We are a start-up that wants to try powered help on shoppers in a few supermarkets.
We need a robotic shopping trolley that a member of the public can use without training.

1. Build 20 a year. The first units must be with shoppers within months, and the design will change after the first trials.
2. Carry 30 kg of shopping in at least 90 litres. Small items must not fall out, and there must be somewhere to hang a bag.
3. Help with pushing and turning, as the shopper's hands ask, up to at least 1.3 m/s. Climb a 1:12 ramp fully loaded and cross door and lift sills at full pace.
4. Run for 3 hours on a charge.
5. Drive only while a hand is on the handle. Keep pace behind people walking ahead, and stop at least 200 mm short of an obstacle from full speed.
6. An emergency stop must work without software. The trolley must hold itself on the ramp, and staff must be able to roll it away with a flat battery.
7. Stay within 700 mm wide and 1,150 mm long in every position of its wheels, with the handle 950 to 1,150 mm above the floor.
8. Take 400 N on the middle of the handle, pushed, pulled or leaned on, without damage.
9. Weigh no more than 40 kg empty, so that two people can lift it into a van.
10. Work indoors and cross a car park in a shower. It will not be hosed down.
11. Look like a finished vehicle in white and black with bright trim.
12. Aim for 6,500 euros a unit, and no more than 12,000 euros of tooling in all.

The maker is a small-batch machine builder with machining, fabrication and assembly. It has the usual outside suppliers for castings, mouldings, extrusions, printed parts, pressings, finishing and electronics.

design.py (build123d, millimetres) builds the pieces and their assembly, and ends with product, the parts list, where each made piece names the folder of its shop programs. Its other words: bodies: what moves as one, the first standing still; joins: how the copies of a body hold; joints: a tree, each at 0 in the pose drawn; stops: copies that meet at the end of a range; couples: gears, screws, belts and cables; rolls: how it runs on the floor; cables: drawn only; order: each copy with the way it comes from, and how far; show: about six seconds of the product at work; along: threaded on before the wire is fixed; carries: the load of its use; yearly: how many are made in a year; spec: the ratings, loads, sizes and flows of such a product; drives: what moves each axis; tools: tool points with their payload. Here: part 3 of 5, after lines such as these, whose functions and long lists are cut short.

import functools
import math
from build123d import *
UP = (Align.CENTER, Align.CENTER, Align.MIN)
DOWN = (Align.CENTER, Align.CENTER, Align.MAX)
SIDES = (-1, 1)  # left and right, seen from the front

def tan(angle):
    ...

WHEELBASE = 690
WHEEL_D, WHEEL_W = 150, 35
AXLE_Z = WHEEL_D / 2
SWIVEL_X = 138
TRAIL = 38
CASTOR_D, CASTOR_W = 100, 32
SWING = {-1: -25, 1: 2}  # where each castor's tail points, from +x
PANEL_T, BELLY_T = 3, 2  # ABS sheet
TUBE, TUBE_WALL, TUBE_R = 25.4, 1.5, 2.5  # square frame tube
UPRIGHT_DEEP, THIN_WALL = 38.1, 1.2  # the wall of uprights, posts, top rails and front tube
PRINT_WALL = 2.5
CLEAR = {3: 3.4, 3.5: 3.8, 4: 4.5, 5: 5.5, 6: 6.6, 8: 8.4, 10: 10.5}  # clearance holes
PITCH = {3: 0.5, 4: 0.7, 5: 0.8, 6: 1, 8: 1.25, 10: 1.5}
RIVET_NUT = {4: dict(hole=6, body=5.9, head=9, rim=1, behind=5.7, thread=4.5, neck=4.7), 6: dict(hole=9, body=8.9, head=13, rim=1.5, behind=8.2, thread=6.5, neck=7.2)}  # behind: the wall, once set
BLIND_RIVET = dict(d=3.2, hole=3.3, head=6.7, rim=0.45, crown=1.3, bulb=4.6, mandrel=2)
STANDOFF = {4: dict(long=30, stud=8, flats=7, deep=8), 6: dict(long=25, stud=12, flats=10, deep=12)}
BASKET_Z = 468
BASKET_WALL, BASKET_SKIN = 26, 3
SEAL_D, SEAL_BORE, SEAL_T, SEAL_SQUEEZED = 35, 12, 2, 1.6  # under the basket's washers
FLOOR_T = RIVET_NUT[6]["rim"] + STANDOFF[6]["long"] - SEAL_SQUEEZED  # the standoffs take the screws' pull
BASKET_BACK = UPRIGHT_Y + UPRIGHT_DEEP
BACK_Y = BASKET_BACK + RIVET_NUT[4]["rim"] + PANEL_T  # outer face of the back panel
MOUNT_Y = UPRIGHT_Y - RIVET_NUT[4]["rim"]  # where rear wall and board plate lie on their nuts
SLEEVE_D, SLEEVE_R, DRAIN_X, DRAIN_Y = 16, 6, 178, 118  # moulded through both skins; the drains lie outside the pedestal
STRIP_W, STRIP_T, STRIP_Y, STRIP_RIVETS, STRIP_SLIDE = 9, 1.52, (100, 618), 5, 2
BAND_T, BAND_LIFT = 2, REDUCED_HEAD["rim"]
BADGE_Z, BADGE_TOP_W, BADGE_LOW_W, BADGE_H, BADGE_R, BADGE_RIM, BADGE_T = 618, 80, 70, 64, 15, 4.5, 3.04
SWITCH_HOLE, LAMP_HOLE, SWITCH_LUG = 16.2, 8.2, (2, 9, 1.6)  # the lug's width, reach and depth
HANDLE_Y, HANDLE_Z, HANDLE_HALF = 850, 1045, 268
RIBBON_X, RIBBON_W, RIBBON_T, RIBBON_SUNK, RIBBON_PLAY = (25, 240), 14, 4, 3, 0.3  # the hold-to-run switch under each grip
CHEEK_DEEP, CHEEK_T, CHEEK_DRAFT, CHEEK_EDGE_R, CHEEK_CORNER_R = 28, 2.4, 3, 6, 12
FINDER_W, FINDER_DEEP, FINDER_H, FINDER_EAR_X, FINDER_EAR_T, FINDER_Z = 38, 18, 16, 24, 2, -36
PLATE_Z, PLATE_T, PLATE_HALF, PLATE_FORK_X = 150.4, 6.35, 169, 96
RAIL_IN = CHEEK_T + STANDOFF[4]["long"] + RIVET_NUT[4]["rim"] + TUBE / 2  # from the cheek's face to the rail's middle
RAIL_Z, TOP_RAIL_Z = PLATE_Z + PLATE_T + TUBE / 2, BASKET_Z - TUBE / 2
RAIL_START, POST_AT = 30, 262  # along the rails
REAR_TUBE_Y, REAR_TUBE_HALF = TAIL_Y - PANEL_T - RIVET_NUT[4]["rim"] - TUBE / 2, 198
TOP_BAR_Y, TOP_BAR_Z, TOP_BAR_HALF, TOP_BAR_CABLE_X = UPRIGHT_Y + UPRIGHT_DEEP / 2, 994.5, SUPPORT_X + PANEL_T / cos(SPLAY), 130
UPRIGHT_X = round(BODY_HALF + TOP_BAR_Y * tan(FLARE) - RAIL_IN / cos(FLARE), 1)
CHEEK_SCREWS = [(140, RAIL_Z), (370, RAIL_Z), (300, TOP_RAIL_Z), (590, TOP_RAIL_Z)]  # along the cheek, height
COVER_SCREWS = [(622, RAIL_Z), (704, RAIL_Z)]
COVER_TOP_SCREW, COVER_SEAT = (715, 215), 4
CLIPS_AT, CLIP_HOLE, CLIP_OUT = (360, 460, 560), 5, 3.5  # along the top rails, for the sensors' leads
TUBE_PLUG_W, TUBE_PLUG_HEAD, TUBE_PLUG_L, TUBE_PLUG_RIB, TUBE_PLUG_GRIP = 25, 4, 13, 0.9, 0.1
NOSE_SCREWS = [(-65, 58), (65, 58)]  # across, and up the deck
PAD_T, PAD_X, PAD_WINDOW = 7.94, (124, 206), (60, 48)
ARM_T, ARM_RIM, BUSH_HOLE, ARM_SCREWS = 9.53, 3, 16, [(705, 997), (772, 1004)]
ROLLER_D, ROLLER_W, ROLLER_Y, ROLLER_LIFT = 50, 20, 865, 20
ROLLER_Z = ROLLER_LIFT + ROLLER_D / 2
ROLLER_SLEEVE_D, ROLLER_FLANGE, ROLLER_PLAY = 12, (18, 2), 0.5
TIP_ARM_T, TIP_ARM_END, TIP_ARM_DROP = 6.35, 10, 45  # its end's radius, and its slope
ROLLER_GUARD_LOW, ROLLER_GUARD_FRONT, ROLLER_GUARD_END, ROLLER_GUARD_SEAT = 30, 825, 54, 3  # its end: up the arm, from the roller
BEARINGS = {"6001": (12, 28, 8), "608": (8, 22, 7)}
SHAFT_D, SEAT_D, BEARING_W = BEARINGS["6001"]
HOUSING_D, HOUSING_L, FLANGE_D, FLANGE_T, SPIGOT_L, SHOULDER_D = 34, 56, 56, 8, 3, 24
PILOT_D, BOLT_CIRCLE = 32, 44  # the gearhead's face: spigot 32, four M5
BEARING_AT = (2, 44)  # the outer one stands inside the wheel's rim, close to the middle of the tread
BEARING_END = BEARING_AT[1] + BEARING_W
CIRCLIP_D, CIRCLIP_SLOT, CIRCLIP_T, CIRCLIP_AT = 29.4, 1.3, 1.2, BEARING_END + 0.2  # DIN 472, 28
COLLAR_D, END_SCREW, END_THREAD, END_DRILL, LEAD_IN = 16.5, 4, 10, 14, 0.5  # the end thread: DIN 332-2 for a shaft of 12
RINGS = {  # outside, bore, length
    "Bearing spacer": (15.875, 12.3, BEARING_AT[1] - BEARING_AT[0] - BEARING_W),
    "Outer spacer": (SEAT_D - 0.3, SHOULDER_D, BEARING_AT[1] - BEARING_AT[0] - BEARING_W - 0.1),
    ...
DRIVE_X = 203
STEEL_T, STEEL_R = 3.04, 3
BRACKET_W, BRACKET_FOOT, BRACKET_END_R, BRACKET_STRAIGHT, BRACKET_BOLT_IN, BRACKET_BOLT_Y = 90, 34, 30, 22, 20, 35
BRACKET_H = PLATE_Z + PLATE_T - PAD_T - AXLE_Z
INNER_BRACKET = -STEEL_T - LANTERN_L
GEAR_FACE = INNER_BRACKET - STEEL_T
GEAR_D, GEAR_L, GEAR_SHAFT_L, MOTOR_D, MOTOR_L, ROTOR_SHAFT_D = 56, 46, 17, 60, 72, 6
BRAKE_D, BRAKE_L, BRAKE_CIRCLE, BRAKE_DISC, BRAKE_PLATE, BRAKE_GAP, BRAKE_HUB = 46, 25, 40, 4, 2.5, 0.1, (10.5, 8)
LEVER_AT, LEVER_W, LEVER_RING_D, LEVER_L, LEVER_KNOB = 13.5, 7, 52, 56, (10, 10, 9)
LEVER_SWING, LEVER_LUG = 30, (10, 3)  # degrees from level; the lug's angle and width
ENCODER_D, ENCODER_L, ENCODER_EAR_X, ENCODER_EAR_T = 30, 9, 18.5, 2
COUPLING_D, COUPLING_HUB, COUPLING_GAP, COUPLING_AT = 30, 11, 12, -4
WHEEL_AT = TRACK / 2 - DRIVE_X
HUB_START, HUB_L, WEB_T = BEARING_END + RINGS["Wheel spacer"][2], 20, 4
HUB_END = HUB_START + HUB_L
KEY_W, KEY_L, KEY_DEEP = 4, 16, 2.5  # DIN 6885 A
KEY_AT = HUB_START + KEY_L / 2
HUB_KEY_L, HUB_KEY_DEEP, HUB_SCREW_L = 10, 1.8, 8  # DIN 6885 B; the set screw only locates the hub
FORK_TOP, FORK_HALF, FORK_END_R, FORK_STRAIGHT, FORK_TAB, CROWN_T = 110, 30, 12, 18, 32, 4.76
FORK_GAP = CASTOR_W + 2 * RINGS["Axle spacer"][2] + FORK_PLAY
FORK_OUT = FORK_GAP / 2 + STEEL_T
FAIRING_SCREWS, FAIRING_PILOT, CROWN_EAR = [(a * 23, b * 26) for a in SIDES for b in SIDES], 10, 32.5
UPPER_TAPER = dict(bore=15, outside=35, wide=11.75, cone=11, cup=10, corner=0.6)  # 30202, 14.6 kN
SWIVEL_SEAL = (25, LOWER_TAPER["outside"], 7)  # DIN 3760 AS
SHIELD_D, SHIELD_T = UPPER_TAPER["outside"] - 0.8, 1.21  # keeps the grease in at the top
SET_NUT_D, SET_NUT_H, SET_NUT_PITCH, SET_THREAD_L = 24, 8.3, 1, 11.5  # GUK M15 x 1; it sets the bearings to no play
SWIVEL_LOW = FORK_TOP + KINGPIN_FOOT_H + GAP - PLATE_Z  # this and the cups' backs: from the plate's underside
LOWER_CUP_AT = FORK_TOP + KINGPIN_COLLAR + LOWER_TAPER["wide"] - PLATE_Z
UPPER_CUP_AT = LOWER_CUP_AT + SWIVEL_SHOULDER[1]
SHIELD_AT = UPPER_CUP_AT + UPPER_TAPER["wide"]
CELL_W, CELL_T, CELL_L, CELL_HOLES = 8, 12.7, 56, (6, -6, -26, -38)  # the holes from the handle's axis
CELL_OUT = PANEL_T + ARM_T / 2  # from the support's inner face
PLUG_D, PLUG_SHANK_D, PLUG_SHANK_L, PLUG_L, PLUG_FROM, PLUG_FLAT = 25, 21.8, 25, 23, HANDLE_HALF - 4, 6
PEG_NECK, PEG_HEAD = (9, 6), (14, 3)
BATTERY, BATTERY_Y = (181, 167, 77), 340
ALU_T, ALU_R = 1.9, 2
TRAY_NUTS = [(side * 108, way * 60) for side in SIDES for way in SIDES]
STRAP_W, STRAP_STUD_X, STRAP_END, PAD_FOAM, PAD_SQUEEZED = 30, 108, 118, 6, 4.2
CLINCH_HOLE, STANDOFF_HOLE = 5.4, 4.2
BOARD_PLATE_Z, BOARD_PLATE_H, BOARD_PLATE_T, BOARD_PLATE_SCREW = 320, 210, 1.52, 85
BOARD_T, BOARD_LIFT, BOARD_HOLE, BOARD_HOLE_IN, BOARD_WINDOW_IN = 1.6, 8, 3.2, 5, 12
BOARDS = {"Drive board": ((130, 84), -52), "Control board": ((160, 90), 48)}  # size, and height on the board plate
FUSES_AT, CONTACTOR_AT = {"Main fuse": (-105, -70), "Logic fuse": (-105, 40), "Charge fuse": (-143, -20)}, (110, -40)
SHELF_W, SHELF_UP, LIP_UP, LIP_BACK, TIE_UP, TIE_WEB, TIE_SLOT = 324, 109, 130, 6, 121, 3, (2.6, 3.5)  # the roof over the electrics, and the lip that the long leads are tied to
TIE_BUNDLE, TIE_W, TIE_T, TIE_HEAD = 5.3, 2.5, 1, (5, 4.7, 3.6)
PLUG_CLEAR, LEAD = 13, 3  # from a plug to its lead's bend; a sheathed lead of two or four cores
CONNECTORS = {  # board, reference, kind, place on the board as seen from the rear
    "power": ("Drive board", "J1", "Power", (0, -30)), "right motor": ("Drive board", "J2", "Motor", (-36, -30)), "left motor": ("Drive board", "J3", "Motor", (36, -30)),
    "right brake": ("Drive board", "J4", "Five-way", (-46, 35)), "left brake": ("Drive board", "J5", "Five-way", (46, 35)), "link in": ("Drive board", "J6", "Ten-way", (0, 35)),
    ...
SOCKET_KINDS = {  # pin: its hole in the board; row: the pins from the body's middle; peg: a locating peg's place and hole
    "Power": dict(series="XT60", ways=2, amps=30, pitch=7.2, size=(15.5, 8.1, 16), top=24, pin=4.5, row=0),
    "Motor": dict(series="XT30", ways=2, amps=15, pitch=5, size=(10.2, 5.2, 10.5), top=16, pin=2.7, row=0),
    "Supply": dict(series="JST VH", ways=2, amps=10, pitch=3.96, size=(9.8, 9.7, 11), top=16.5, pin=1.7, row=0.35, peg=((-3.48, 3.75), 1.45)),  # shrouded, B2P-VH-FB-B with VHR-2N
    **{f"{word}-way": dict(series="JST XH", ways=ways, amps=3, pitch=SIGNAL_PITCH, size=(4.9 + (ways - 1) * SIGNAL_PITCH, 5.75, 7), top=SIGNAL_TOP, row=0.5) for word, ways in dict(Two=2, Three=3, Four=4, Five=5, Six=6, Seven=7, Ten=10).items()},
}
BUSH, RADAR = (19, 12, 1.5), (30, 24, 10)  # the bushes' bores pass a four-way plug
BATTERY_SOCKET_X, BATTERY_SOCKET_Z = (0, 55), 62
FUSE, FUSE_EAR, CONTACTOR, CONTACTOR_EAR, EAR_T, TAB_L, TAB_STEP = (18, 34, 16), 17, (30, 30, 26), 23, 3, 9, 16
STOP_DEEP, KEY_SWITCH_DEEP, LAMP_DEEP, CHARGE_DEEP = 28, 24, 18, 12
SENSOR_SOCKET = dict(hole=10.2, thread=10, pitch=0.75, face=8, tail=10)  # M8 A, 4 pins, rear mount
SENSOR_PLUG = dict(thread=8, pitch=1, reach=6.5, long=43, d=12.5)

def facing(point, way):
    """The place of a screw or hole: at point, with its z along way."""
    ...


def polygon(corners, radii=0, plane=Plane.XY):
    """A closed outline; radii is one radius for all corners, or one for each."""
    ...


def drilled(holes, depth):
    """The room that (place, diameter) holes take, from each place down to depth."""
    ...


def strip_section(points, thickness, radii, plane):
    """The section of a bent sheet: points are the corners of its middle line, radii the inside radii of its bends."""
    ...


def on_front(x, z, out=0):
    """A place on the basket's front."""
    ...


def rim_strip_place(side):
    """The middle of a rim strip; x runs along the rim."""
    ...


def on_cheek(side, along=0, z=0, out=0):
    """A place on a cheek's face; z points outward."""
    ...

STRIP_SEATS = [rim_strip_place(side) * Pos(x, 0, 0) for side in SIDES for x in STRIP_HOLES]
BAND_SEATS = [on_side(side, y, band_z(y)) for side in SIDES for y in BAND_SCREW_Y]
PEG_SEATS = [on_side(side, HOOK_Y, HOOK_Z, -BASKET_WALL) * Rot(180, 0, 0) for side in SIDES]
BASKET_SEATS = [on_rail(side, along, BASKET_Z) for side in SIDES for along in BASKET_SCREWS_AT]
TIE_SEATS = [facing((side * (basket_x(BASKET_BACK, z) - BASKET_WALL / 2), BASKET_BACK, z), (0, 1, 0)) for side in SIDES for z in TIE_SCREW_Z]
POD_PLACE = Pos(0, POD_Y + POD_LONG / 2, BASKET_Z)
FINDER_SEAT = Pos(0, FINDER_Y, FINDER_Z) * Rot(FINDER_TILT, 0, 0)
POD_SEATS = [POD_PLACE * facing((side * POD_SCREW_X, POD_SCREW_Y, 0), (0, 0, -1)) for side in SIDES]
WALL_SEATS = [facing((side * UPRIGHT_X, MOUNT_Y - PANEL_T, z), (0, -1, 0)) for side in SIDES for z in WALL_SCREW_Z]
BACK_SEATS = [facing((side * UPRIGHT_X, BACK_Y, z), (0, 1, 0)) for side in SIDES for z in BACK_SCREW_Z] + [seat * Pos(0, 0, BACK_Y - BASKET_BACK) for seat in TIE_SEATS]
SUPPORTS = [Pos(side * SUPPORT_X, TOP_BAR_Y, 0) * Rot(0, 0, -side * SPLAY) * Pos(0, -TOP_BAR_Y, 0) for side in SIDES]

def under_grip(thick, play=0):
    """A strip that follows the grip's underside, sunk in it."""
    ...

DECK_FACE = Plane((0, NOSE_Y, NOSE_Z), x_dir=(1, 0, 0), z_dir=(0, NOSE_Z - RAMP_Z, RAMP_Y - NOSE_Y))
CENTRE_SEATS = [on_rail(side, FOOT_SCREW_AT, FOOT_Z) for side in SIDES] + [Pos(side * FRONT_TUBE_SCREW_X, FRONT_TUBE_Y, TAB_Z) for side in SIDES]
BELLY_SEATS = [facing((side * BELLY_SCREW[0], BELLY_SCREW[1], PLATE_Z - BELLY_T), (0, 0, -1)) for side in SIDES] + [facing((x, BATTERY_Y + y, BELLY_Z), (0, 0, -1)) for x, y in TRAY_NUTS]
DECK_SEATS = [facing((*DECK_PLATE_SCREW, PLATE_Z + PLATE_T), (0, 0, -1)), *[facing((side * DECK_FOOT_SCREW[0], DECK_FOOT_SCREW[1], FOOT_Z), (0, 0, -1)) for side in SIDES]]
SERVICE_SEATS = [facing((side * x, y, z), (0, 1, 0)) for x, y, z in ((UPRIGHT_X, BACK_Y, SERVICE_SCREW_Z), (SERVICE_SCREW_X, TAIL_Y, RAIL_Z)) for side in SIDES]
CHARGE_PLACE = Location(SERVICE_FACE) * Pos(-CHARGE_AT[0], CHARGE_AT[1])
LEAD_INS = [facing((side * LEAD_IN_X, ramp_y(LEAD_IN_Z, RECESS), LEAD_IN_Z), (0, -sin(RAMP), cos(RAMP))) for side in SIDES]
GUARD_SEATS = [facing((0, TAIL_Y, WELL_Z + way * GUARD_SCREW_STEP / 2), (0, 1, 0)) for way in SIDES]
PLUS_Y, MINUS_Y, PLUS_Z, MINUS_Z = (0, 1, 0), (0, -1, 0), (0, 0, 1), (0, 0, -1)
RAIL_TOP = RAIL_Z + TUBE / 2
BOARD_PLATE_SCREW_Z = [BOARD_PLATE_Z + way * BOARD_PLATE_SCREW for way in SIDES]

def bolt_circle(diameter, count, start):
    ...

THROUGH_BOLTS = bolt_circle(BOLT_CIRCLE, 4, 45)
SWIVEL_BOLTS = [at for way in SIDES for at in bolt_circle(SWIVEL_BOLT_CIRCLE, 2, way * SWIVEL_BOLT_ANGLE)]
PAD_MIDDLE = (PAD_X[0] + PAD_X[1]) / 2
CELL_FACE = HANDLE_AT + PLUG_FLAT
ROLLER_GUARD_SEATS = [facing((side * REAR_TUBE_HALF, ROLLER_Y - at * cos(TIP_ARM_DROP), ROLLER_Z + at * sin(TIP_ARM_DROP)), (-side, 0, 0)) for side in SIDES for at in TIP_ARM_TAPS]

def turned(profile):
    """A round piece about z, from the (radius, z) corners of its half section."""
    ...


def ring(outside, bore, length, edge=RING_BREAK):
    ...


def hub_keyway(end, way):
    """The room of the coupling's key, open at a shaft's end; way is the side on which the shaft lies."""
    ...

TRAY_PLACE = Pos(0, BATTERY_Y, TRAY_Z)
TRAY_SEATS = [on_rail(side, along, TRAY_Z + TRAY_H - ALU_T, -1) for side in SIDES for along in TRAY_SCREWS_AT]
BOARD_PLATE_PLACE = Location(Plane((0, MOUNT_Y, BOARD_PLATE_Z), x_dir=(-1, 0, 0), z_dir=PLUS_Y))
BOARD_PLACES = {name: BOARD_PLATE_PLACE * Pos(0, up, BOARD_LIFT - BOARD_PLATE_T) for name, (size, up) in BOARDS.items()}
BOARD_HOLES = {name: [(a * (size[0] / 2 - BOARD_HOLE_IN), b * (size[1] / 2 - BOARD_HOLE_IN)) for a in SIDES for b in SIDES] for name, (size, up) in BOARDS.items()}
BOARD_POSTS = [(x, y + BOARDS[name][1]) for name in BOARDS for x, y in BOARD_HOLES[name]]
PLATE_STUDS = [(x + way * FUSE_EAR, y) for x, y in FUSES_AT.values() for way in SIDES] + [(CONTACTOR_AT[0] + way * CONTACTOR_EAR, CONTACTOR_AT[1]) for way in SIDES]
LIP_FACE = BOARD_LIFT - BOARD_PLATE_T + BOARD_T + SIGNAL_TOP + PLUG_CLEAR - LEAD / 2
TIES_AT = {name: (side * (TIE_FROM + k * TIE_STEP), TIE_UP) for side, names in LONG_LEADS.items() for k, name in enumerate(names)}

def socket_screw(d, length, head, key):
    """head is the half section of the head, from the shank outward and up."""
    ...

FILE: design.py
def make_cap_screw(d, length):  # ISO 4762
    head, key = {3: (5.5, 2.5), 4: (7, 3), 5: (8.5, 4), 6: (10, 5)}[d]
    return socket_screw(d, length, [(head / 2, 0), (head / 2, 0.9 * d), (head / 2 - 0.1 * d, d)], key)


def make_button_screw(d, length):  # ISO 7380
    head, key = {3: (5.7, 2), 4: (7.6, 2.5), 5: (9.5, 3), 6: (10.5, 4), 8: (14, 5)}[d]
    return socket_screw(d, length, [(head / 2, 0), (head / 2, 0.08 * d), (0.45 * head, 0.22 * d), (0.36 * head, 0.42 * d), (0.62 * key, 0.55 * d)], key)


def make_hexagon_bolt(d, length):  # ISO 4017
    (flats, high), tip = {8: (13, 5.3)}[d], 0.5 * PITCH[d]
    with BuildPart() as bolt:
        add(turned([(0, 0), (flats / 2, 0), (0.6 * flats, 0.1 * flats), (0.6 * flats, high - 0.1 * flats), (flats / 2, high), (0, high)]))
        with BuildSketch():
            RegularPolygon(flats / 2 + 0.01, 6, major_radius=False)
        extrude(amount=high, mode=Mode.INTERSECT)
        add(turned([(0, -length), (d / 2 - tip, -length), (d / 2, tip - length), (d / 2, 0), (0, 0)]))
    return bolt.part


def make_tapping_screw(d, length):
    high = 0.83 * d
    with BuildPart() as screw:
        add(turned([(0, -length), (0.1 * d, -length), (d / 2, 0.8 * d - length), (d / 2, 0), (0.95 * d, 0), (0.95 * d, 0.58 * high), (0.62 * d, high), (0, high)]))
        with Locations((0, 0, high)):
            Box(d, 0.2 * d, high, mode=Mode.SUBTRACT)
            Box(0.2 * d, d, high, mode=Mode.SUBTRACT)
    return screw.part


def make_set_screw(d, length):  # ISO 4026
    with BuildPart() as screw:
        Cylinder(d / 2, length, align=DOWN)
        chamfer(screw.edges().group_by(Axis.Z)[0], 0.6 * PITCH[d])
        with BuildSketch():
            RegularPolygon(d / 4, 6, major_radius=False)
        extrude(amount=-d / 2, mode=Mode.SUBTRACT)
    return screw.part


def hexagon_nut(flats, bore, high, collar=0):
    with BuildPart() as nut:
        with BuildSketch():
            RegularPolygon(flats / 2, 6, major_radius=False)
        extrude(amount=high)
        if collar:
            Cylinder(0.46 * flats, high + collar, align=UP)
        Hole(bore / 2)
    return nut.part


def make_lock_nut(d):  # ISO 10511
    flats, high = {4: (7, 3.2), 8: (13, 6.8), 10: (16, 8.4)}[d]
    return hexagon_nut(flats, d, high, max(1.8, 0.3 * d))


def make_rivet_nut(d, wall=TUBE_WALL, **head):
    """At its length once set in that wall; the collar that folds out behind is left off."""
    size = RIVET_NUT[d] | head
    end = -wall - size["behind"]
    return turned([(size["neck"] / 2, size["rim"]), (size["head"] / 2, size["rim"]), (size["head"] / 2, 0), (size["body"] / 2, 0), (size["body"] / 2, end + 0.4), (size["body"] / 2 - 0.4, end), (d / 2, end), (d / 2, end + size["thread"]), (size["neck"] / 2, end + size["thread"])])


def make_blind_rivet():
    """As set in a rim strip and the basket's skin."""
    d, hole, head, rim, crown, bulb, mandrel = BLIND_RIVET.values()
    back = -STRIP_T - BASKET_SKIN
    return turned([(head / 2, rim), (head / 2, 0), (d / 2, 0), (d / 2, back), (bulb / 2, back - 0.2 * d), (bulb / 2, back - 0.5 * d), (0.54 * d, back - d), (mandrel / 2, back - d), (mandrel / 2, crown), (0.32 * head, 0.8 * crown)])


def make_rivet_mandrel():
    d, r, tail = BLIND_RIVET["d"], BLIND_RIVET["mandrel"] / 2, -STRIP_T - BASKET_SKIN - BLIND_RIVET["d"]
    return turned([(0, 0.3 * BLIND_RIVET["crown"]), (r, 0.3 * BLIND_RIVET["crown"]), (r, tail), (0.46 * d, tail), (0.3 * d, tail - 0.4 * d), (0, tail - 0.4 * d)])


def make_cable_tie():
    """Drawn tight round a lead and the lip's web; the lead runs along y."""
    r = TIE_BUNDLE / 2
    with BuildPart() as tie:
        with BuildSketch(Plane.XZ):
            Circle(r + TIE_T)
            Circle(r, mode=Mode.SUBTRACT)
        extrude(amount=TIE_W / 2, both=True)
        with Locations((0, 0, r + TIE_T / 2)):
            Box(*TIE_HEAD, align=UP)
    return tie.part


def make_lead_clip():
    """Pushed into a rail's wall, z = 0; the lead runs along x."""
    r = CLIP_HOLE / 2
    with BuildPart() as clip:
        add(turned([(0, 1.2), (5, 1.2), (5, 0), (r - 0.05, 0), (r - 0.05, -THIN_WALL), (r + 0.4, -THIN_WALL), (r - 1, -THIN_WALL - 4), (0, -THIN_WALL - 4)]))
        Box(2 * CLIP_HOLE, 2, THIN_WALL + 4, align=DOWN, mode=Mode.SUBTRACT)
        with BuildSketch(Plane.YZ):
            with Locations((0, CLIP_OUT)):
                Circle(LEAD / 2 + 1.4)
                Circle(LEAD / 2 + 0.1, mode=Mode.SUBTRACT)
                Rectangle(0.7 * LEAD, LEAD, align=(Align.CENTER, Align.MIN), mode=Mode.SUBTRACT)
        extrude(amount=3, both=True)
    return clip.part


def make_bush(wall):
    """Lines a cable hole in a handle arm or the top bar."""
    head, bore, thick = BUSH
    return turned([(bore / 2, thick), (head / 2, thick), (head / 2, 0), (BUSH_HOLE / 2, 0), (BUSH_HOLE / 2, -wall), (BUSH_HOLE / 2 + 0.4, -wall), (BUSH_HOLE / 2 - 0.5, -wall - 3), (bore / 2 + 0.5, -wall - 3)])


def make_standoff(d):
    size, undercut = STANDOFF[d], 1.5 * PITCH[d]
    with BuildPart() as standoff:
        Cylinder(0.59 * size["flats"], size["long"], align=UP)
        chamfer(standoff.edges().filter_by(GeomType.CIRCLE), 0.08 * size["flats"])
        with BuildSketch():
            RegularPolygon(size["flats"] / 2, 6, major_radius=False, rotation=30)
        extrude(amount=size["long"], mode=Mode.INTERSECT)
        with Locations((0, 0, size["long"])):
            Hole(d / 2, size["deep"])
        Cylinder(d / 2 - 0.65 * PITCH[d], undercut, align=DOWN)
        with Locations((0, 0, -undercut)):
            Cylinder(d / 2, size["stud"] - undercut, align=DOWN)
        chamfer(standoff.edges().group_by(Axis.Z)[0], 0.6 * PITCH[d])
    return standoff.part


def make_clinch_nut():
    return turned([(2, -0.9), (CLINCH_HOLE / 2, -0.9), (CLINCH_HOLE / 2, 0), (3.95, 0), (3.95, 2), (2, 2)])


def make_stud(d, length):
    with BuildPart() as stud:
        Cylinder(d / 2, length, align=UP)
    return stud.part


def make_key(width, length):  # DIN 6885 A
    with BuildPart() as key:
        with BuildSketch():
            SlotOverall(length, width)
        extrude(amount=width)
    return key.part


def make_hub_key():  # DIN 6885 B
    with BuildPart() as key:
        Box(HUB_KEY_L, KEY_W, KEY_W, align=UP)
        chamfer(key.edges(), 0.2)
    return key.part


def make_circlip():  # DIN 472, 28 x 1.2; drawn in its groove
    with BuildPart() as clip:
        with BuildSketch():
            Circle(CIRCLIP_D / 2)
            with Locations((0, -0.6)):
                Circle(CIRCLIP_D / 2 - 2.3, mode=Mode.SUBTRACT)
            with Locations((-5.2, -11), (5.2, -11)):
                Circle(2.4)
                Circle(1, mode=Mode.SUBTRACT)
            Rectangle(5.5, CIRCLIP_D, align=(Align.CENTER, Align.MAX), mode=Mode.SUBTRACT)
        extrude(amount=CIRCLIP_T)
    return clip.part


def make_tube_plug():
    """Its thin ribs fold over in the tube and grip it."""
    bore = TUBE - 2 * TUBE_WALL
    with BuildPart() as plug:
        with BuildSketch():
            RectangleRounded(TUBE_PLUG_W, TUBE_PLUG_W, TUBE_PLUG_HEAD)
        extrude(amount=TUBE_PLUG_HEAD)
        with BuildSketch():
            RectangleRounded(bore - 3, bore - 3, 2)
            RectangleRounded(bore - 6, bore - 6, 1, mode=Mode.SUBTRACT)
        extrude(amount=-TUBE_PLUG_L)
        with BuildSketch(*[Plane.XY.offset(-k * TUBE_PLUG_L / 4) for k in (1, 2, 3)]):
            RectangleRounded(bore + 2 * TUBE_PLUG_GRIP, bore + 2 * TUBE_PLUG_GRIP, 2)
            RectangleRounded(bore - 6, bore - 6, 1, mode=Mode.SUBTRACT)
        extrude(amount=-TUBE_PLUG_RIB)
    return plug.part


def make_inner_ring(size):
    bore, outside, width = BEARINGS[size]
    return ring(bore + 0.32 * (outside - bore), bore, width, 0)


def make_outer_ring(size):
    bore, outside, width = BEARINGS[size]
    return ring(outside, bore + 0.35 * (outside - bore), width, 0.3)


def raceway(taper, z):
    """The radius of a taper roller bearing's outer raceway, z from the cup's back."""
    return 0.385 * taper["outside"] + z * tan(13)


def make_taper_cup(taper):
    """Its back lies on z = 0."""
    r, high = taper["outside"] / 2, taper["cup"]
    with BuildPart() as cup:
        revolve(polygon([(raceway(taper, 0), 0), (r, 0), (r, high), (raceway(taper, high), high)], [0, taper["corner"], 0, 0], Plane.XZ), Axis.Z)
    return cup.part


def make_taper_cone(taper):
    """Drawn in its cup, with its rollers and cage as one ring."""
    r, back, high = taper["bore"] / 2, taper["wide"], taper["cup"] - 0.5
    front, rib = back - taper["cone"], 0.35 * taper["outside"]
    rollers = [(raceway(taper, z) - 0.03, z) for z in (front + 1, high)]
    with BuildPart() as cone:
        revolve(polygon([(r, back), (r, front), (r + 3, front), *rollers, (rib, high + 1), (rib, back)], [taper["corner"], *[0] * 6], Plane.XZ), Axis.Z)
    return cone.part


def make_swivel_seal():
    """Its air side lies on z = 0; both lips are drawn as they sit on the kingpin."""
    (shaft, bore, wide), r = SWIVEL_SEAL, SWIVEL_SEAL[0] / 2
    case = [(bore / 2 - 0.5, 0), (bore / 2, 0.7), (bore / 2, wide - 0.7), (bore / 2 - 0.5, wide), (bore / 2 - 2, wide), (bore / 2 - 2, 2)]
    return turned(case + [(r + 2.2, 2), (r + 2.8, 4.6), (r + 2.4, wide - 0.4), (r + 1.6, wide - 0.4), (r, 5), (r + 1.4, 1.6), (r, 0.7), (r, 0.3), (r + 1.5, 0)])


def make_set_nut():
    """A slotted bearing nut with a nylon ring."""
    with BuildPart() as nut:
        Cylinder(SET_NUT_D / 2, SET_NUT_H, align=UP)
        chamfer(nut.edges().group_by(Axis.Z)[-1], 1.5)
        Hole(UPPER_TAPER["bore"] / 2)
        with PolarLocations(SET_NUT_D / 2, 4):
            Box(3, 4, SET_NUT_H, align=UP, mode=Mode.SUBTRACT)
    return nut.part


# ================================================================ bought: drive
MOTOR_END = -GEAR_L - MOTOR_L
BRAKE_BOLTS = bolt_circle(BRAKE_CIRCLE, 3, 30)
ENCODER_SCREWS = [(side * ENCODER_EAR_X, 0) for side in SIDES]
BRAKE_KEY_W, BRAKE_KEY_L, BRAKE_KEY_DEEP = 2, 8, 1.2
MOTOR_TAB = (MOTOR_D / 2 + 10, MOTOR_END + 12)  # height over the axle, and place along it


def make_gearhead():
    """Its face is z = 0; it is ordered with a short shaft."""
    with BuildPart() as gearhead:
        Cylinder(GEAR_D / 2, GEAR_L, align=DOWN)
        Cylinder(PILOT_D / 2, SPIGOT_L, align=UP)
        chamfer(gearhead.edges().group_by(Axis.Z)[-1], LEAD_IN)
        Hole(SHAFT_D / 2 + 0.05)
        with Locations(*THROUGH_BOLTS):
            Hole(5 / 2, 10)
    return gearhead.part


def make_gearhead_shaft():
    with BuildPart() as shaft:
        with Locations((0, 0, GEAR_SHAFT_L)):
            Cylinder(SHAFT_D / 2, GEAR_SHAFT_L + GEAR_L - 13, align=DOWN)
        chamfer(shaft.edges().group_by(Axis.Z)[-1], LEAD_IN)
        add(hub_keyway(GEAR_SHAFT_L, -1), mode=Mode.SUBTRACT)
        with Locations((0, 0, 13 - GEAR_L)):  # the sun pinion's room in the carrier
            Cylinder(ROTOR_SHAFT_D / 2 + 0.3, 8, align=UP, mode=Mode.SUBTRACT)
    return shaft.part

def make_motor_stator():
    """Can, magnets and end shields, with two tabs on top."""
    with BuildPart() as stator:
        with Locations((0, 0, -GEAR_L)):
            Cylinder(MOTOR_D / 2, MOTOR_L, align=DOWN)
        chamfer(stator.edges().filter_by(GeomType.CIRCLE), 1)
        with Locations((0, MOTOR_D / 2, MOTOR_TAB[1])):
            Box(22, 8, 12)
            with Locations((-6, 5, 0), (6, 5, 0)):
                Box(6.3, 10, 0.8)
        Hole(ROTOR_SHAFT_D / 2 + 0.05)
        with Locations((0, 0, -GEAR_L - 8)):
            Cylinder(21, MOTOR_L - 17, align=DOWN, mode=Mode.SUBTRACT)
        with Locations(*[(x, y, MOTOR_END) for x, y in BRAKE_BOLTS]):
            Cylinder(3 / 2, 7.5, align=UP, mode=Mode.SUBTRACT)
    return stator.part


def make_motor_rotor():
    """Pinion end, armature, commutator and the rear shaft for brake and encoder."""
    end, r = MOTOR_END - BRAKE_L - ENCODER_L + 2.5, ROTOR_SHAFT_D / 2
    with BuildPart() as rotor:
        add(turned([(0, 20 - GEAR_L), (r, 20 - GEAR_L), (r, -GEAR_L - 10), (20.5, -GEAR_L - 12), (20.5, MOTOR_END + 22), (9, MOTOR_END + 20), (9, MOTOR_END + 11), (r, MOTOR_END + 11), (r, end), (0, end)]))
        with BuildSketch(Plane((0, r, MOTOR_END - BRAKE_HUB[1] / 2 - 0.5), x_dir=PLUS_Z, z_dir=PLUS_Y)):
            SlotOverall(BRAKE_KEY_L, BRAKE_KEY_W)
        extrude(amount=BRAKE_KEY_DEEP, both=True, mode=Mode.SUBTRACT)
    return rotor.part


def lever_sector(middle, angle, wide):
    """A piece of the lever's ring, about that direction."""
    with BuildPart() as sector:
        with Locations(Pos(0, 0, LEVER_AT) * Rot(0, 0, middle - angle / 2)):
            Cylinder(LEVER_RING_D / 2, wide, arc_size=angle, align=(Align.MIN, Align.MIN, Align.CENTER))
    return sector.part


def make_brake_body():
    """Its mounting face is z = 0; the leads of coil and switch leave at +y, and a lug at -y ends the lever's swing."""
    coil = BRAKE_DISC + BRAKE_PLATE + BRAKE_GAP
    with BuildPart() as body:
        with Locations((0, 0, coil)):
            Cylinder(BRAKE_D / 2, BRAKE_L - coil, align=UP)
        add(lever_sector(-90, *LEVER_LUG))
        with Locations(*[(x, y, BRAKE_L) for x, y in ENCODER_SCREWS]):
            Hole(3 / 2, 6)
        with Locations(*BRAKE_BOLTS):
            Cylinder(2.5, coil, align=UP)
            Hole(1.6)
        Hole(BRAKE_HUB[0] / 2 + 0.5)
    return body.part


def make_brake_lever():
    """Turns on the brake's body, its arm along +x. Lifted, its cam holds the plate off the disc and opens the switch; the cam is left undrawn."""
    with BuildPart() as lever:
        with Locations((0, 0, LEVER_AT)):
            Cylinder(LEVER_RING_D / 2, LEVER_W)
            Box(LEVER_L - 1, LEVER_KNOB[1] - 2, LEVER_LUG[1], align=(Align.MIN, Align.CENTER, Align.CENTER))
            with Locations((LEVER_L, 0, 0)):
                Box(*LEVER_KNOB, align=(Align.MAX, Align.CENTER, Align.CENTER))
        fillet(lever.faces().sort_by(Axis.X)[-1].edges(), 2)
        Hole(BRAKE_D / 2 + 0.05)
        for way in SIDES:  # one window for each hand
            add(lever_sector(way * (90 + LEVER_SWING / 2), LEVER_SWING + LEVER_LUG[0], LEVER_LUG[1] + 0.2), mode=Mode.SUBTRACT)
    return lever.part


def make_brake_plate():
    with BuildPart() as plate:
        with BuildSketch(Plane.XY.offset(BRAKE_DISC)):
            Circle(BRAKE_D / 2 - 0.5)
            Circle(BRAKE_HUB[0] / 2 + 0.5, mode=Mode.SUBTRACT)
            with Locations(*BRAKE_BOLTS):
                Circle(2.7, mode=Mode.SUBTRACT)
        extrude(amount=BRAKE_PLATE)
    return plate.part


def make_brake_disc():
    with BuildPart() as disc:
        Cylinder(BRAKE_CIRCLE / 2 - 3.5, BRAKE_DISC, align=UP)
        Cylinder(BRAKE_HUB[0] / 2, BRAKE_HUB[1], align=UP)
        Hole(ROTOR_SHAFT_D / 2)
        Box(BRAKE_KEY_W, ROTOR_SHAFT_D / 2 + 1, BRAKE_HUB[1], align=(Align.CENTER, Align.MIN, Align.MIN), mode=Mode.SUBTRACT)
    return disc.part


def make_encoder_body():
    """Stands inside the brake's screws, on two ears of its own."""
    with BuildPart() as body:
        Cylinder(ENCODER_D / 2, ENCODER_L, align=UP)
        with BuildSketch():
            SlotCenterToCenter(2 * ENCODER_EAR_X, 7)
        extrude(amount=ENCODER_EAR_T)
        with Locations((0, BRAKE_D / 2 + 4, ENCODER_L / 2)):
            Box(12, 15, 6, align=(Align.CENTER, Align.MAX, Align.CENTER))  # socket with its plug
        Cylinder(8, ENCODER_L - 1.5, align=UP, mode=Mode.SUBTRACT)
        with Locations(*ENCODER_SCREWS):
            Hole(1.6)
    return body.part


def make_encoder_magnet():
    return ring(14, ROTOR_SHAFT_D, 5.5, 0)


def coupling_jaws(count, start, angle, bore):
    with BuildSketch() as jaws:
        with PolarLocations(0, count, start):
            Polygon((0, 0), (COUPLING_D, -COUPLING_D * tan(angle / 2)), (COUPLING_D, COUPLING_D * tan(angle / 2)), align=None)
        Circle(COUPLING_D / 2, mode=Mode.INTERSECT)
        Circle(bore / 2, mode=Mode.SUBTRACT)
    return jaws.sketch


def make_coupling_hub():
    """Its back is z = 0; the keyway lies at +y, the set screw opposite."""
    with BuildPart() as hub:
        Cylinder(COUPLING_D / 2, COUPLING_HUB, align=UP)
        extrude(coupling_jaws(2, 45, 60, 14), amount=COUPLING_HUB + COUPLING_GAP - 1)
        Hole(SHAFT_D / 2)
        Box(KEY_W, SHAFT_D / 2 + HUB_KEY_DEEP, COUPLING_HUB, align=(Align.CENTER, Align.MIN, Align.MIN), mode=Mode.SUBTRACT)
        add(drilled([(facing((0, -COUPLING_D / 2, COUPLING_HUB / 2), MINUS_Y), 5)], COUPLING_D / 2), mode=Mode.SUBTRACT)
    return hub.part


def make_coupling_spider():
    with BuildPart() as spider:
        with BuildSketch():
            Circle(COUPLING_D / 2)
            add(coupling_jaws(4, 45, 60, 14), mode=Mode.SUBTRACT)
            Circle(4, mode=Mode.SUBTRACT)
        extrude(amount=COUPLING_GAP)
    return spider.part


def make_tyre(diameter, width):
    with BuildPart() as tyre:
        Cylinder(diameter / 2, width)
        fillet(tyre.edges().filter_by(GeomType.CIRCLE), 0.22 * width)
        Hole(diameter / 2 - 12)
    return tyre.part


def make_wheel_centre():
    """Drawn in its place along the axle; the hub is offset outward, so the rim reaches over the bearing housing."""
    rim, inner, outer = WHEEL_D / 2 - 12, WHEEL_AT - WHEEL_W / 2, WHEEL_AT + WHEEL_W / 2
    with BuildPart() as centre:
        add(turned([(SHAFT_D / 2, HUB_START), (rim - 4, HUB_START), (rim - 3, inner), (rim, inner), (rim, outer), (rim - 3, outer), (rim - 4, HUB_START + WEB_T), (14, HUB_START + WEB_T), (13, HUB_END), (SHAFT_D / 2, HUB_END)]))
        Box(KEY_W, SHAFT_D / 2 + HUB_KEY_DEEP, 2 * HUB_END, align=(Align.CENTER, Align.MIN, Align.MIN), mode=Mode.SUBTRACT)
        with PolarLocations(38, 6):
            Hole(12)
    return centre.part


def make_castor_centre():
    rim, half, seat = CASTOR_D / 2 - 12, CASTOR_W / 2, BEARINGS["608"][1] / 2 - 0.03
    side = [(seat - 2, half - BEARINGS["608"][2]), (seat, half - BEARINGS["608"][2]), (seat, half), (seat + 4, half), (seat + 5, 3), (rim - 4, 3), (rim - 3, half), (rim, half)]
    return turned(side + [(r, -z) for r, z in side[::-1]])


ROLLER_END = ROLLER_W + 2 * ROLLER_PLAY


def make_anti_tip_roller():
    with BuildPart() as roller:
        with Locations((0, 0, ROLLER_PLAY)):
            Cylinder(ROLLER_D / 2, ROLLER_W, align=UP)
        fillet(roller.edges().filter_by(GeomType.CIRCLE), 4)
        Hole(ROLLER_SLEEVE_D / 2 + 0.1)
    return roller.part


def make_roller_sleeve():
    """Clamped on the arm, z = 0; its flange keeps the roller on."""
    with BuildPart() as sleeve:
        Cylinder(ROLLER_SLEEVE_D / 2, ROLLER_END, align=UP)
        with Locations((0, 0, ROLLER_END)):
            Cylinder(ROLLER_FLANGE[0] / 2, ROLLER_FLANGE[1], align=UP)
        Hole(8.2 / 2)
    return sleeve.part


# ================================================================ bought: electrics
def make_load_cell():
    """Stands about the handle's axis, its seat on y = 0."""
    middle = (CELL_HOLES[0] + CELL_HOLES[-1]) / 2
    with BuildPart() as cell:
        with Locations((0, CELL_T / 2, middle)):
            Box(CELL_W, CELL_T, CELL_L)
        with BuildSketch(Plane.YZ):
            with Locations((CELL_T / 2, middle)):
                SlotOverall(13, 8, rotation=90)
        extrude(amount=CELL_W, both=True, mode=Mode.SUBTRACT)
        add(drilled([(facing((0, CELL_T, z), PLUS_Y), 4.3) for z in CELL_HOLES], CELL_T), mode=Mode.SUBTRACT)
    return cell.part


def make_grip_switch():
    """A ribbon that closes wherever the fingers press it; drawn as it lies in its bed."""
    return under_grip(RIBBON_T)


def make_sensor_socket():
    """The panel's back lies on z = 0; shell, insert and contacts are drawn as one."""
    r, face, tail, mouth = SENSOR_SOCKET["thread"] / 2, SENSOR_SOCKET["face"], SENSOR_SOCKET["tail"], SENSOR_PLUG["thread"] / 2
    return turned([(0, -tail), (2.5, -tail), (2.5, -7), (r, -7), (r, -2), (6.5, -2), (6.5, 0), (r, 0), (r, face), (mouth, face), (mouth, 1), (2.7, 1), (2.7, face - 0.5), (0, face - 0.5)])


def make_sensor_plug():
    """The end of its threaded ring is z = 0; ring, body and pins are drawn as one."""
    r, reach, long, body = SENSOR_PLUG["thread"] / 2, SENSOR_PLUG["reach"], SENSOR_PLUG["long"], SENSOR_PLUG["d"] / 2
    return turned([(0, reach), (2.8, reach), (2.8, 0), (r - 0.4, 0), (r, 0.4), (r, reach), (5, reach), (5, 11), (body, 11), (body, long - 10), (body - 0.8, long - 10), (body - 0.8, long), (0, long)])


def make_range_finder():
    with BuildPart() as finder:
        Box(FINDER_W, FINDER_DEEP, FINDER_H, align=UP)
        with BuildSketch(Plane.XY.offset(FINDER_H)):
            SlotCenterToCenter(2 * FINDER_EAR_X, 8)
            with GridLocations(2 * FINDER_EAR_X, 0, 2, 1):
                Circle(1.6, mode=Mode.SUBTRACT)
        extrude(amount=-FINDER_EAR_T)
        with BuildSketch(Plane.XZ.offset(FINDER_DEEP / 2)):
            with Locations((-9, FINDER_H / 2), (9, FINDER_H / 2)):
                Circle(6)
        extrude(amount=1.5)
    return finder.part


def make_radar():
    with BuildPart() as radar:
        Box(*RADAR, align=DOWN)
    return radar.part


def make_battery():
    """Power and charge leads leave two sockets at the rear."""
    with BuildPart() as battery:
        Box(*BATTERY, align=UP)
        fillet(battery.edges(), 4)
        with Locations(*[(x, BATTERY[1] / 2, BATTERY_SOCKET_Z) for x in BATTERY_SOCKET_X]):
            Box(22, 16, 12)
    return battery.part


def eared_box(size, ear):
    """A box on z = 0 with a screw ear at each side."""
    with BuildPart() as box:
        Box(*size, align=UP)
        fillet(box.edges().filter_by(Axis.Z), 2)
        with BuildSketch():
            SlotCenterToCenter(2 * ear, 11)
            with GridLocations(2 * ear, 0, 2, 1):
                Circle(CLEAR[4] / 2, mode=Mode.SUBTRACT)
        extrude(amount=EAR_T)
    return box.part


def make_fuse_holder():
    with BuildPart() as holder:
        add(eared_box(FUSE, FUSE_EAR))
        with Locations((0, 0, FUSE[2])):
            Box(5, 19, 6, align=UP)  # the blade fuse
        with Locations((0, 0, FUSE[2] / 2)):
            Box(6.3, FUSE[1] + 2 * TAB_L, 0.8)
    return holder.part


def make_contactor():
    with BuildPart() as contactor:
        add(eared_box(CONTACTOR, CONTACTOR_EAR))
        with Locations((0, 0, CONTACTOR[2])):
            with GridLocations(TAB_STEP, TAB_STEP, 2, 2):
                Box(6.3, 0.8, TAB_L, align=UP)
    return contactor.part


def plug_outline(kind, wall):
    """A plug's section; its cut corners let it in one way only."""
    long, wide = [size / 2 - wall for size in SOCKET_KINDS[kind]["size"][:2]]
    return polygon([(-long, -wide), (long, -wide), (long, wide - 1), (long - 1, wide), (1 - long, wide), (-long, wide - 1)])


def make_socket(kind):
    with BuildPart() as socket:
        Box(*SOCKET_KINDS[kind]["size"], align=UP)
        with BuildSketch(Plane.XY.offset(2)):
            add(plug_outline(kind, 0.8))
        extrude(amount=SOCKET_KINDS[kind]["top"], mode=Mode.SUBTRACT)
    return socket.part


def make_plug(kind):
    with BuildPart() as plug:
        with BuildSketch(Plane.XY.offset(2)):
            add(plug_outline(kind, 0.78))
        extrude(amount=SOCKET_KINDS[kind]["top"] - 2)
    return plug.part


def switch_body(profile):
    """A panel switch's barrel and bezel, with the lug that lies in the panel's notch."""
    with BuildPart() as body:
        add(turned(profile))
        Box(*SWITCH_LUG, align=(Align.CENTER, Align.MIN, Align.MAX))
    return body.part


def make_stop_body():
    return switch_body([(0, -9.5), (8, -9.5), (8, 0), (10, 0), (10, 4), (9, 5), (6.7, 5), (6.7, 0), (0, 0)])


def make_stop_head():
    with BuildPart() as head:
        with Locations((0, 0, 13)):
            Cylinder(15, 14, align=UP)
        fillet(head.edges().group_by(Axis.Z)[-1], 7)
        with Locations((0, 0, 4.2)):
            Cylinder(6.6, 10, align=UP)
    return head.part


def make_stop_contacts():
    with BuildPart() as contacts:
        with Locations((0, 0, -9.5)):
            Box(20, 20, 6, align=DOWN)
            Box(17.3, 17.8, STOP_DEEP - 9.5, align=DOWN)
        with Locations((0, 0, -STOP_DEEP)):
            with GridLocations(8.8, 13.3, 2, 2):
                Box(2.8, 0.5, 6, align=DOWN)
    return contacts.part


def make_key_switch_head():
    return switch_body([(0, -16), (8, -16), (8, 0), (10.5, 0), (10.5, 3), (9.5, 4), (6.1, 4), (6.1, 1), (0, 1)])


def make_key_switch_lock():
    with BuildPart() as lock:
        with Locations((0, 0, 1)):
            Cylinder(6, 3.5, align=UP)
            Box(2, 7, 12, align=UP)
        with BuildSketch(Plane.YZ):
            with Locations((0, 19)):
                RectangleRounded(20, 18, 7)
            with Locations((0, 23)):
                Circle(2.5, mode=Mode.SUBTRACT)
        extrude(amount=1, both=True)
    return lock.part


def make_key_switch_contacts():
    with BuildPart() as contacts:
        with Locations((0, 0, -16)):
            Cylinder(7.5, KEY_SWITCH_DEEP - 16, align=DOWN)
        with Locations((0, 0, -KEY_SWITCH_DEEP)):
            with GridLocations(6, 0, 2, 1):
                Box(2.8, 0.5, 6, align=DOWN)
    return contacts.part


def make_lamp():
    return turned([(0, -LAMP_DEEP), (4, -LAMP_DEEP), (4, 0), (5, 0), (5, 1), (4.5, 1.5), (2.5, 1.5), (1.5, 2.5), (0, 2.5)])


def make_charge_socket():
    """The panel's back lies on z = 0. The live contacts are sleeves, sunk in the insulator; the charger's plug has the pins."""
    with BuildPart() as socket:
        add(turned([(0, -7.5), (8, -7.5), (8, -2.5), (9.5, -2.5), (9.5, 0), (8, 0), (8, 11.5), (7, 11.5), (7, 3), (5.8, 3), (5.8, 11), (0, 11)]))
        with Locations((0, 0, -CHARGE_DEEP)), PolarLocations(3.8, 3, 150):
            Cylinder(1, CHARGE_DEEP, align=UP)
        with Locations((0, 0, 11)), PolarLocations(3.8, 3, 150):
            Hole(1, 9)
    return socket.part


def make_charge_cap():
    """Pushed over the charge socket's barrel; the eye of its tether lies on the socket's nut, z = 0."""
    with BuildPart() as cap:
        add(turned([(7.65, 1.5), (10, 1.5), (10, 8.5), (0, 8.5), (0, 6.7), (7.65, 6.7)]))
        add(ring(21, 16, 1, 0))
        extrude(strip_section([(-9, 0.5), (-22, 0.5), (-22, 8), (15, 8)], 1, [2.5, 2.5], Plane.YZ), amount=2.5, both=True)
    return cap.part


# ================================================================ where each copy stands: the left one first
def each(parents, *places):
    return [parent * place for parent in parents for place in places or [Pos()]]


def up(z):
    return Pos(0, 0, z)


FLIP = Rot(0, 180, 0)
DRIVES = [Location(Plane((side * DRIVE_X, WHEELBASE, AXLE_Z), x_dir=(0, side, 0), z_dir=(side, 0, 0))) for side in SIDES]
GEARS = each(DRIVES, up(GEAR_FACE))
BRAKES = each(GEARS, up(MOTOR_END) * FLIP)
HUBS = each(DRIVES, up(COUPLING_AT) * FLIP, up(COUPLING_AT - 2 * COUPLING_HUB - COUPLING_GAP))
CASTORS = [Pos(side * SWIVEL_X, 0, 0) * Rot(0, 0, SWING[side]) for side in SIDES]
AXLES = each(CASTORS, Pos(TRAIL, 0, CASTOR_D / 2) * Rot(-90, 0, 0))
SWIVELS = [Pos(side * SWIVEL_X, 0, PLATE_Z) for side in SIDES]
HANDLE = Pos(0, HANDLE_Y, HANDLE_Z)
GRIPS = [HANDLE * Rot(0, 0, 90 - side * 90) for side in SIDES]
CELLS = [place * Pos(side * CELL_OUT, CELL_FACE, HANDLE_Z) for side, place in zip(SIDES, SUPPORTS)]
ROLLERS = [facing((side * (REAR_TUBE_HALF + TIP_ARM_T), ROLLER_Y, ROLLER_Z), (side, 0, 0)) for side in SIDES]
BATTERY_PLACE = TRAY_PLACE * up(ALU_T)
CHEEK_POINTS = [on_cheek(side, *at) for side in SIDES for at in CHEEK_SCREWS + COVER_SCREWS]
CHEEK_NUTS = each(CHEEK_POINTS, up(TUBE / 2 - RAIL_IN))
SOCKETS = {name: BOARD_PLACES[board] * Pos(*at, BOARD_T) for name, (board, reference, kind, at) in CONNECTORS.items()}
SOCKETS_OF = {kind: [name for name in CONNECTORS if CONNECTORS[name][2] == kind] for kind in SOCKET_KINDS}
FUSE_PLACES, CONTACTOR_PLACE = {name: BOARD_PLATE_PLACE * Pos(*at) for name, at in FUSES_AT.items()}, BOARD_PLATE_PLACE * Pos(*CONTACTOR_AT)
FINDER_PLACE, RADAR_PLACE = POD_PLACE * FINDER_SEAT, on_front(0, BADGE_Z, BAND_LIFT)
CHARGE_BACK = CHARGE_PLACE * up(-PANEL_T)
BASKET_WASHER = (SEAL_D, 6.4, 1.5)  # penny washer
DISC_T, UNDER_PANEL = RINGS["End disc"][2], up(-PANEL_T - RIVET_NUT[4]["rim"])
PLATE_SEATS = [facing((side * UPRIGHT_X, MOUNT_Y - BOARD_PLATE_T, z), MINUS_Y) for side in SIDES for z in BOARD_PLATE_SCREW_Z]
TIE_MIDDLE = LIP_FACE - BOARD_PLATE_T + math.sqrt(TIE_BUNDLE**2 - TIE_WEB**2) / 2
AXLE_BEARING_W = BEARINGS["608"][2]

PLACES = {
    "Post": [on_cheek(side, POST_AT, RAIL_TOP, -RAIL_IN) * Rot(0, 0, 90) for side in SIDES],
    "Upright": [Location(Plane((side * UPRIGHT_X, TOP_BAR_Y, RAIL_TOP), x_dir=PLUS_Z, z_dir=(-1, 0, 0))) for side in SIDES],
    "Drive pad": [Pos(side * PAD_MIDDLE, WHEELBASE, PLATE_Z + PLATE_T - PAD_T) * Rot(0, 0, 90 - side * 90) for side in SIDES],
    "Anti-tip arm": [Location(Plane((side * (REAR_TUBE_HALF + TIP_ARM_T / 2) - TIP_ARM_T / 2, 0, 0), x_dir=PLUS_Y, z_dir=(1, 0, 0))) for side in SIDES],
    "Handle arm": [place * Location(Plane((side * CELL_OUT - ARM_T / 2, 0, 0), x_dir=PLUS_Y, z_dir=(1, 0, 0))) for side, place in zip(SIDES, SUPPORTS)],
    "Cheek rivet nut": CHEEK_NUTS,
    "Tray rivet nut": each(TRAY_SEATS, up(-ALU_T - RIVET_NUT[4]["rim"])),
    "Service rivet nut": each(SERVICE_SEATS, UNDER_PANEL),
    "Wall rivet nut": each(WALL_SEATS, UNDER_PANEL),
    "Centre rivet nut": each(CENTRE_SEATS, UNDER_PANEL),
    "Plate rivet nut": each(PLATE_SEATS, up(-BOARD_PLATE_T - RIVET_NUT[4]["rim"])),
    "Band rivet nut": BAND_SEATS,
    "Back rivet nut": each(BACK_SEATS[: -len(TIE_SEATS)], up(BASKET_BACK - BACK_Y)),
    "Basket rivet nut": BASKET_SEATS,
    "Shell rivet nut": PEG_SEATS + POD_SEATS + TIE_SEATS,
    "Cheek standoff": each(CHEEK_NUTS, up(RIVET_NUT[4]["rim"])),
    "Basket standoff": each(BASKET_SEATS, up(RIVET_NUT[6]["rim"])),
    "Bar bush": [facing((side * TOP_BAR_CABLE_X, TOP_BAR_Y, TOP_BAR_Z - TUBE / 2), MINUS_Z) for side in SIDES],
    "Cable bush": [place * facing((side * (PANEL_T + ARM_T), TOP_BAR_Y, TOP_BAR_Z), (side, 0, 0)) for side, place in zip(SIDES, SUPPORTS)],
    "Tube plug": [on_cheek(side, RAIL_START, RAIL_Z, -RAIL_IN) * Rot(0, -side * 90, 0) for side in SIDES],
    "Lead clip": [on_cheek(side, along, TOP_RAIL_Z, -RAIL_IN - TUBE / 2) * FLIP for side in SIDES for along in CLIPS_AT],
    # bearing units
    "Bearing housing": DRIVES,
    "Bearing inner ring": each(DRIVES, *map(up, BEARING_AT)),
    "Bearing outer ring": each(DRIVES, *map(up, BEARING_AT)),
    "Bearing spacer": each(DRIVES, up(BEARING_AT[0] + BEARING_W)),
    "Outer spacer": each(DRIVES, up(BEARING_AT[0] + BEARING_W)),
    "Circlip": each(DRIVES, up(CIRCLIP_AT)),
    "End disc": each(DRIVES, up(HUB_END)),
    "End screw": each(DRIVES, up(HUB_END + DISC_T)),
    # drives
    "Drive bracket": each(DRIVES, up(0), up(INNER_BRACKET)),
    "Lantern": each(DRIVES, up(INNER_BRACKET)),
    "Wheel spacer": each(DRIVES, up(BEARING_END)),
    "Drive screw": each(DRIVES, *[Pos(*at, FLANGE_T) for at in THROUGH_BOLTS]),
    "Bracket screw": each(DRIVES, *[facing((way * BRACKET_BOLT_Y, BRACKET_H - STEEL_T, at - BRACKET_BOLT_IN), MINUS_Y) for at in (0, INNER_BRACKET) for way in SIDES]),
    "Drive shaft": DRIVES,
    "Wheel key": each(DRIVES, Location(Plane((0, SHAFT_D / 2 - KEY_DEEP, KEY_AT), x_dir=PLUS_Z, z_dir=PLUS_Y))),
    "Wheel centre": DRIVES,
    "Wheel tyre": each(DRIVES, up(WHEEL_AT)),
    "Coupling hub": HUBS,
    "Coupling spider": each(DRIVES, up(COUPLING_AT - COUPLING_HUB - COUPLING_GAP)),
    "Coupling key": each(HUBS, Location(Plane((0, SHAFT_D / 2 - KEY_DEEP, COUPLING_HUB - HUB_KEY_L / 2), x_dir=PLUS_Z, z_dir=PLUS_Y))),
    "Coupling set screw": each(HUBS, facing((0, -SHAFT_D / 2 - HUB_SCREW_L, COUPLING_HUB / 2), MINUS_Y)),
    "Gearhead": GEARS,
    "Gearhead shaft": each(DRIVES, up(GEAR_FACE)),
    "Motor stator": GEARS,
    "Motor rotor": GEARS,
    "Brake key": each(BRAKES, Location(Plane((0, ROTOR_SHAFT_D / 2 - BRAKE_KEY_DEEP, BRAKE_HUB[1] / 2 + 0.5), x_dir=PLUS_Z, z_dir=PLUS_Y))),
    "Brake body": BRAKES,
    "Brake plate": BRAKES,
    "Brake disc": BRAKES,
    "Brake lever": [place * Rot(0, 0, 90 + side * 90) for side, place in zip(SIDES, BRAKES)],
    "Encoder body": each(BRAKES, up(BRAKE_L)),
    "Encoder magnet": each(BRAKES, up(BRAKE_L + 1)),
    "Brake screw": each(BRAKES, *[Pos(*at, BRAKE_L) for at in BRAKE_BOLTS]),
    "Encoder screw": each(BRAKES, *[Pos(*at, BRAKE_L + ENCODER_EAR_T) for at in ENCODER_SCREWS]),
    # anti-tip rollers
    "Anti-tip roller": ROLLERS,
    "Roller sleeve": ROLLERS,
    "Roller screw": each(ROLLERS, up(ROLLER_END + ROLLER_FLANGE[1])),
    "Roller nut": each(ROLLERS, up(-TIP_ARM_T) * FLIP),
    "Roller guard screw": each(ROLLER_GUARD_SEATS, up(ROLLER_GUARD_SEAT)),
    # castors
    "Fork crown": each(CASTORS, up(FORK_TOP)),
    "Fork leg": each(CASTORS, *[Pos(0, y, 0) * Rot(90, 0, 0) for y in (-FORK_GAP / 2, FORK_OUT)]),
    "Kingpin": each(CASTORS, up(FORK_TOP)),
    "Kingpin nut": each(CASTORS, up(FORK_TOP - CROWN_T) * FLIP),
    "Fairing": CASTORS,
    "Fairing screw": each(CASTORS, *[Pos(*at, FORK_TOP - CROWN_T) * FLIP for at in FAIRING_SCREWS]),
    "Castor centre": AXLES,
    "Castor tyre": AXLES,
    "Castor inner ring": each(AXLES, up(-CASTOR_W / 2), up(CASTOR_W / 2 - AXLE_BEARING_W)),
    "Castor outer ring": each(AXLES, up(-CASTOR_W / 2), up(CASTOR_W / 2 - AXLE_BEARING_W)),
    "Hub spacer": each(AXLES, up(AXLE_BEARING_W - CASTOR_W / 2)),
    "Axle spacer": each(AXLES, up(-CASTOR_W / 2 - RINGS["Axle spacer"][2]), up(CASTOR_W / 2)),
    "Axle screw": each(AXLES, up(FORK_OUT)),
    "Axle nut": each(AXLES, up(-FORK_OUT) * FLIP),
    "Swivel housing": SWIVELS,
    **{f"Lower {half}": each(SWIVELS, up(LOWER_CUP_AT) * FLIP) for half in ("cup", "cone")},
    **{f"Upper {half}": each(SWIVELS, up(UPPER_CUP_AT)) for half in ("cup", "cone")},
    "Swivel seal": each(SWIVELS, up(SWIVEL_LOW)),
    "Grease shield": each(SWIVELS, up(SHIELD_AT)),
    "Set nut": each(SWIVELS, up(SHIELD_AT + SHIELD_T)),
    "Swivel screw": each(SWIVELS, *[Pos(*at, PLATE_T) for at in SWIVEL_BOLTS]),
    # battery and boards
    "Tray screw": TRAY_SEATS,
    "Tray nut": each([BATTERY_PLACE], *[Pos(*at) for at in TRAY_NUTS]),
    "Strap stud": [TRAY_PLACE * Pos(side * STRAP_STUD_X, 0) for side in SIDES],
    "Strap nut": [BATTERY_PLACE * Pos(side * STRAP_STUD_X, 0, ALU_T) for side in SIDES],
    "Plate screw": PLATE_SEATS,
    "Cable tie": [BOARD_PLATE_PLACE * Pos(*at, TIE_MIDDLE) for at in TIES_AT.values()],
    "Board standoff": [BOARD_PLATE_PLACE * Pos(*at, -BOARD_PLATE_T) for at in BOARD_POSTS],
    "Board screw": [BOARD_PLACES[name] * Pos(*at, BOARD_T) for name in BOARDS for at in BOARD_HOLES[name]],
    "Plate stud": [BOARD_PLATE_PLACE * Pos(*at, -BOARD_PLATE_T) for at in PLATE_STUDS],
    "Plate nut": [BOARD_PLATE_PLACE * Pos(*at, EAR_T) for at in PLATE_STUDS],
    **{f"{kind} {half}": [SOCKETS[name] for name in names] for kind, names in SOCKETS_OF.items() for half in ("socket", "plug")},
    # pedestal
    "Centre screw": CENTRE_SEATS,
    "Sensor socket": each(LEAD_INS, up(-PANEL_T)),
    "Sensor socket nut": LEAD_INS,
    "Sensor plug": each(LEAD_INS, up(SENSOR_SOCKET["face"] - PANEL_T - SENSOR_PLUG["reach"])),
    "Deck screw": [DECK_SEATS[0] * up(PLATE_T), *each(DECK_SEATS[1:], up(PANEL_T))],

    "Nose screw": [Location(DECK_FACE) * Pos(*at, -PRINT_WALL) * FLIP for at in NOSE_SCREWS],
    "Belly screw": BELLY_SEATS,
    "Cheek screw": [on_cheek(side, *at) for side in SIDES for at in CHEEK_SCREWS],
    "Cover screw": [on_cheek(side, *at, COVER_SEAT) for side in SIDES for at in COVER_SCREWS],
    "Cover top screw": [on_cheek(side, *COVER_TOP_SCREW, -CHEEK_T) * FLIP for side in SIDES],
    "Service screw": SERVICE_SEATS,
    "Guard screw": GUARD_SEATS,
    # basket, rear wall and handle
    "Basket seal": each(BASKET_SEATS, up(FLOOR_T + SEAL_SQUEEZED - SEAL_T)),
    "Basket washer": each(BASKET_SEATS, up(FLOOR_T + SEAL_SQUEEZED)),
    "Basket screw": each(BASKET_SEATS, up(FLOOR_T + SEAL_SQUEEZED + BASKET_WASHER[2])),
    "Band screw": each(BAND_SEATS, up(BAND_LIFT + BAND_T)),
    "Drain strainer": [Pos(side * DRAIN_X, DRAIN_Y, BASKET_Z + FLOOR_T) for side in SIDES],
    "Rim strip": [rim_strip_place(side) for side in SIDES],
    "Strip rivet": each(STRIP_SEATS, up(STRIP_T)),
    "Strip rivet mandrel": each(STRIP_SEATS, up(STRIP_T)),
    "Bag peg": each(PEG_SEATS, up(RIVET_NUT[4]["rim"])),
    "Peg screw": each(PEG_SEATS, up(RIVET_NUT[4]["rim"] + PEG_NECK[1] + PEG_HEAD[1])),
    "Finder screw": [FINDER_PLACE * Pos(side * FINDER_EAR_X, 0, FINDER_H) for side in SIDES],
    "Housing screw": each(POD_SEATS, up(COVER_SEAT)),
    "Wall screw": WALL_SEATS,
    "Back screw": BACK_SEATS,
    "Grip": GRIPS,
    "Grip switch": GRIPS,
    "Handle plug": [Location(Plane((side * PLUG_FROM, HANDLE_Y, HANDLE_Z), x_dir=PLUS_Y, z_dir=(side, 0, 0))) for side in SIDES],
    "Load cell": CELLS,
    "Cell top screw": each(CELLS, *[facing((0, CELL_T, z), PLUS_Y) for z in CELL_HOLES[:2]]),
    "Cell foot screw": each(CELLS, *[facing((0, CELL_T, z), PLUS_Y) for z in CELL_HOLES[2:]]),
    "Support lid": [place * Pos((side - 1) * PANEL_T / 2, 0, 0) for side, place in zip(SIDES, SUPPORTS)],
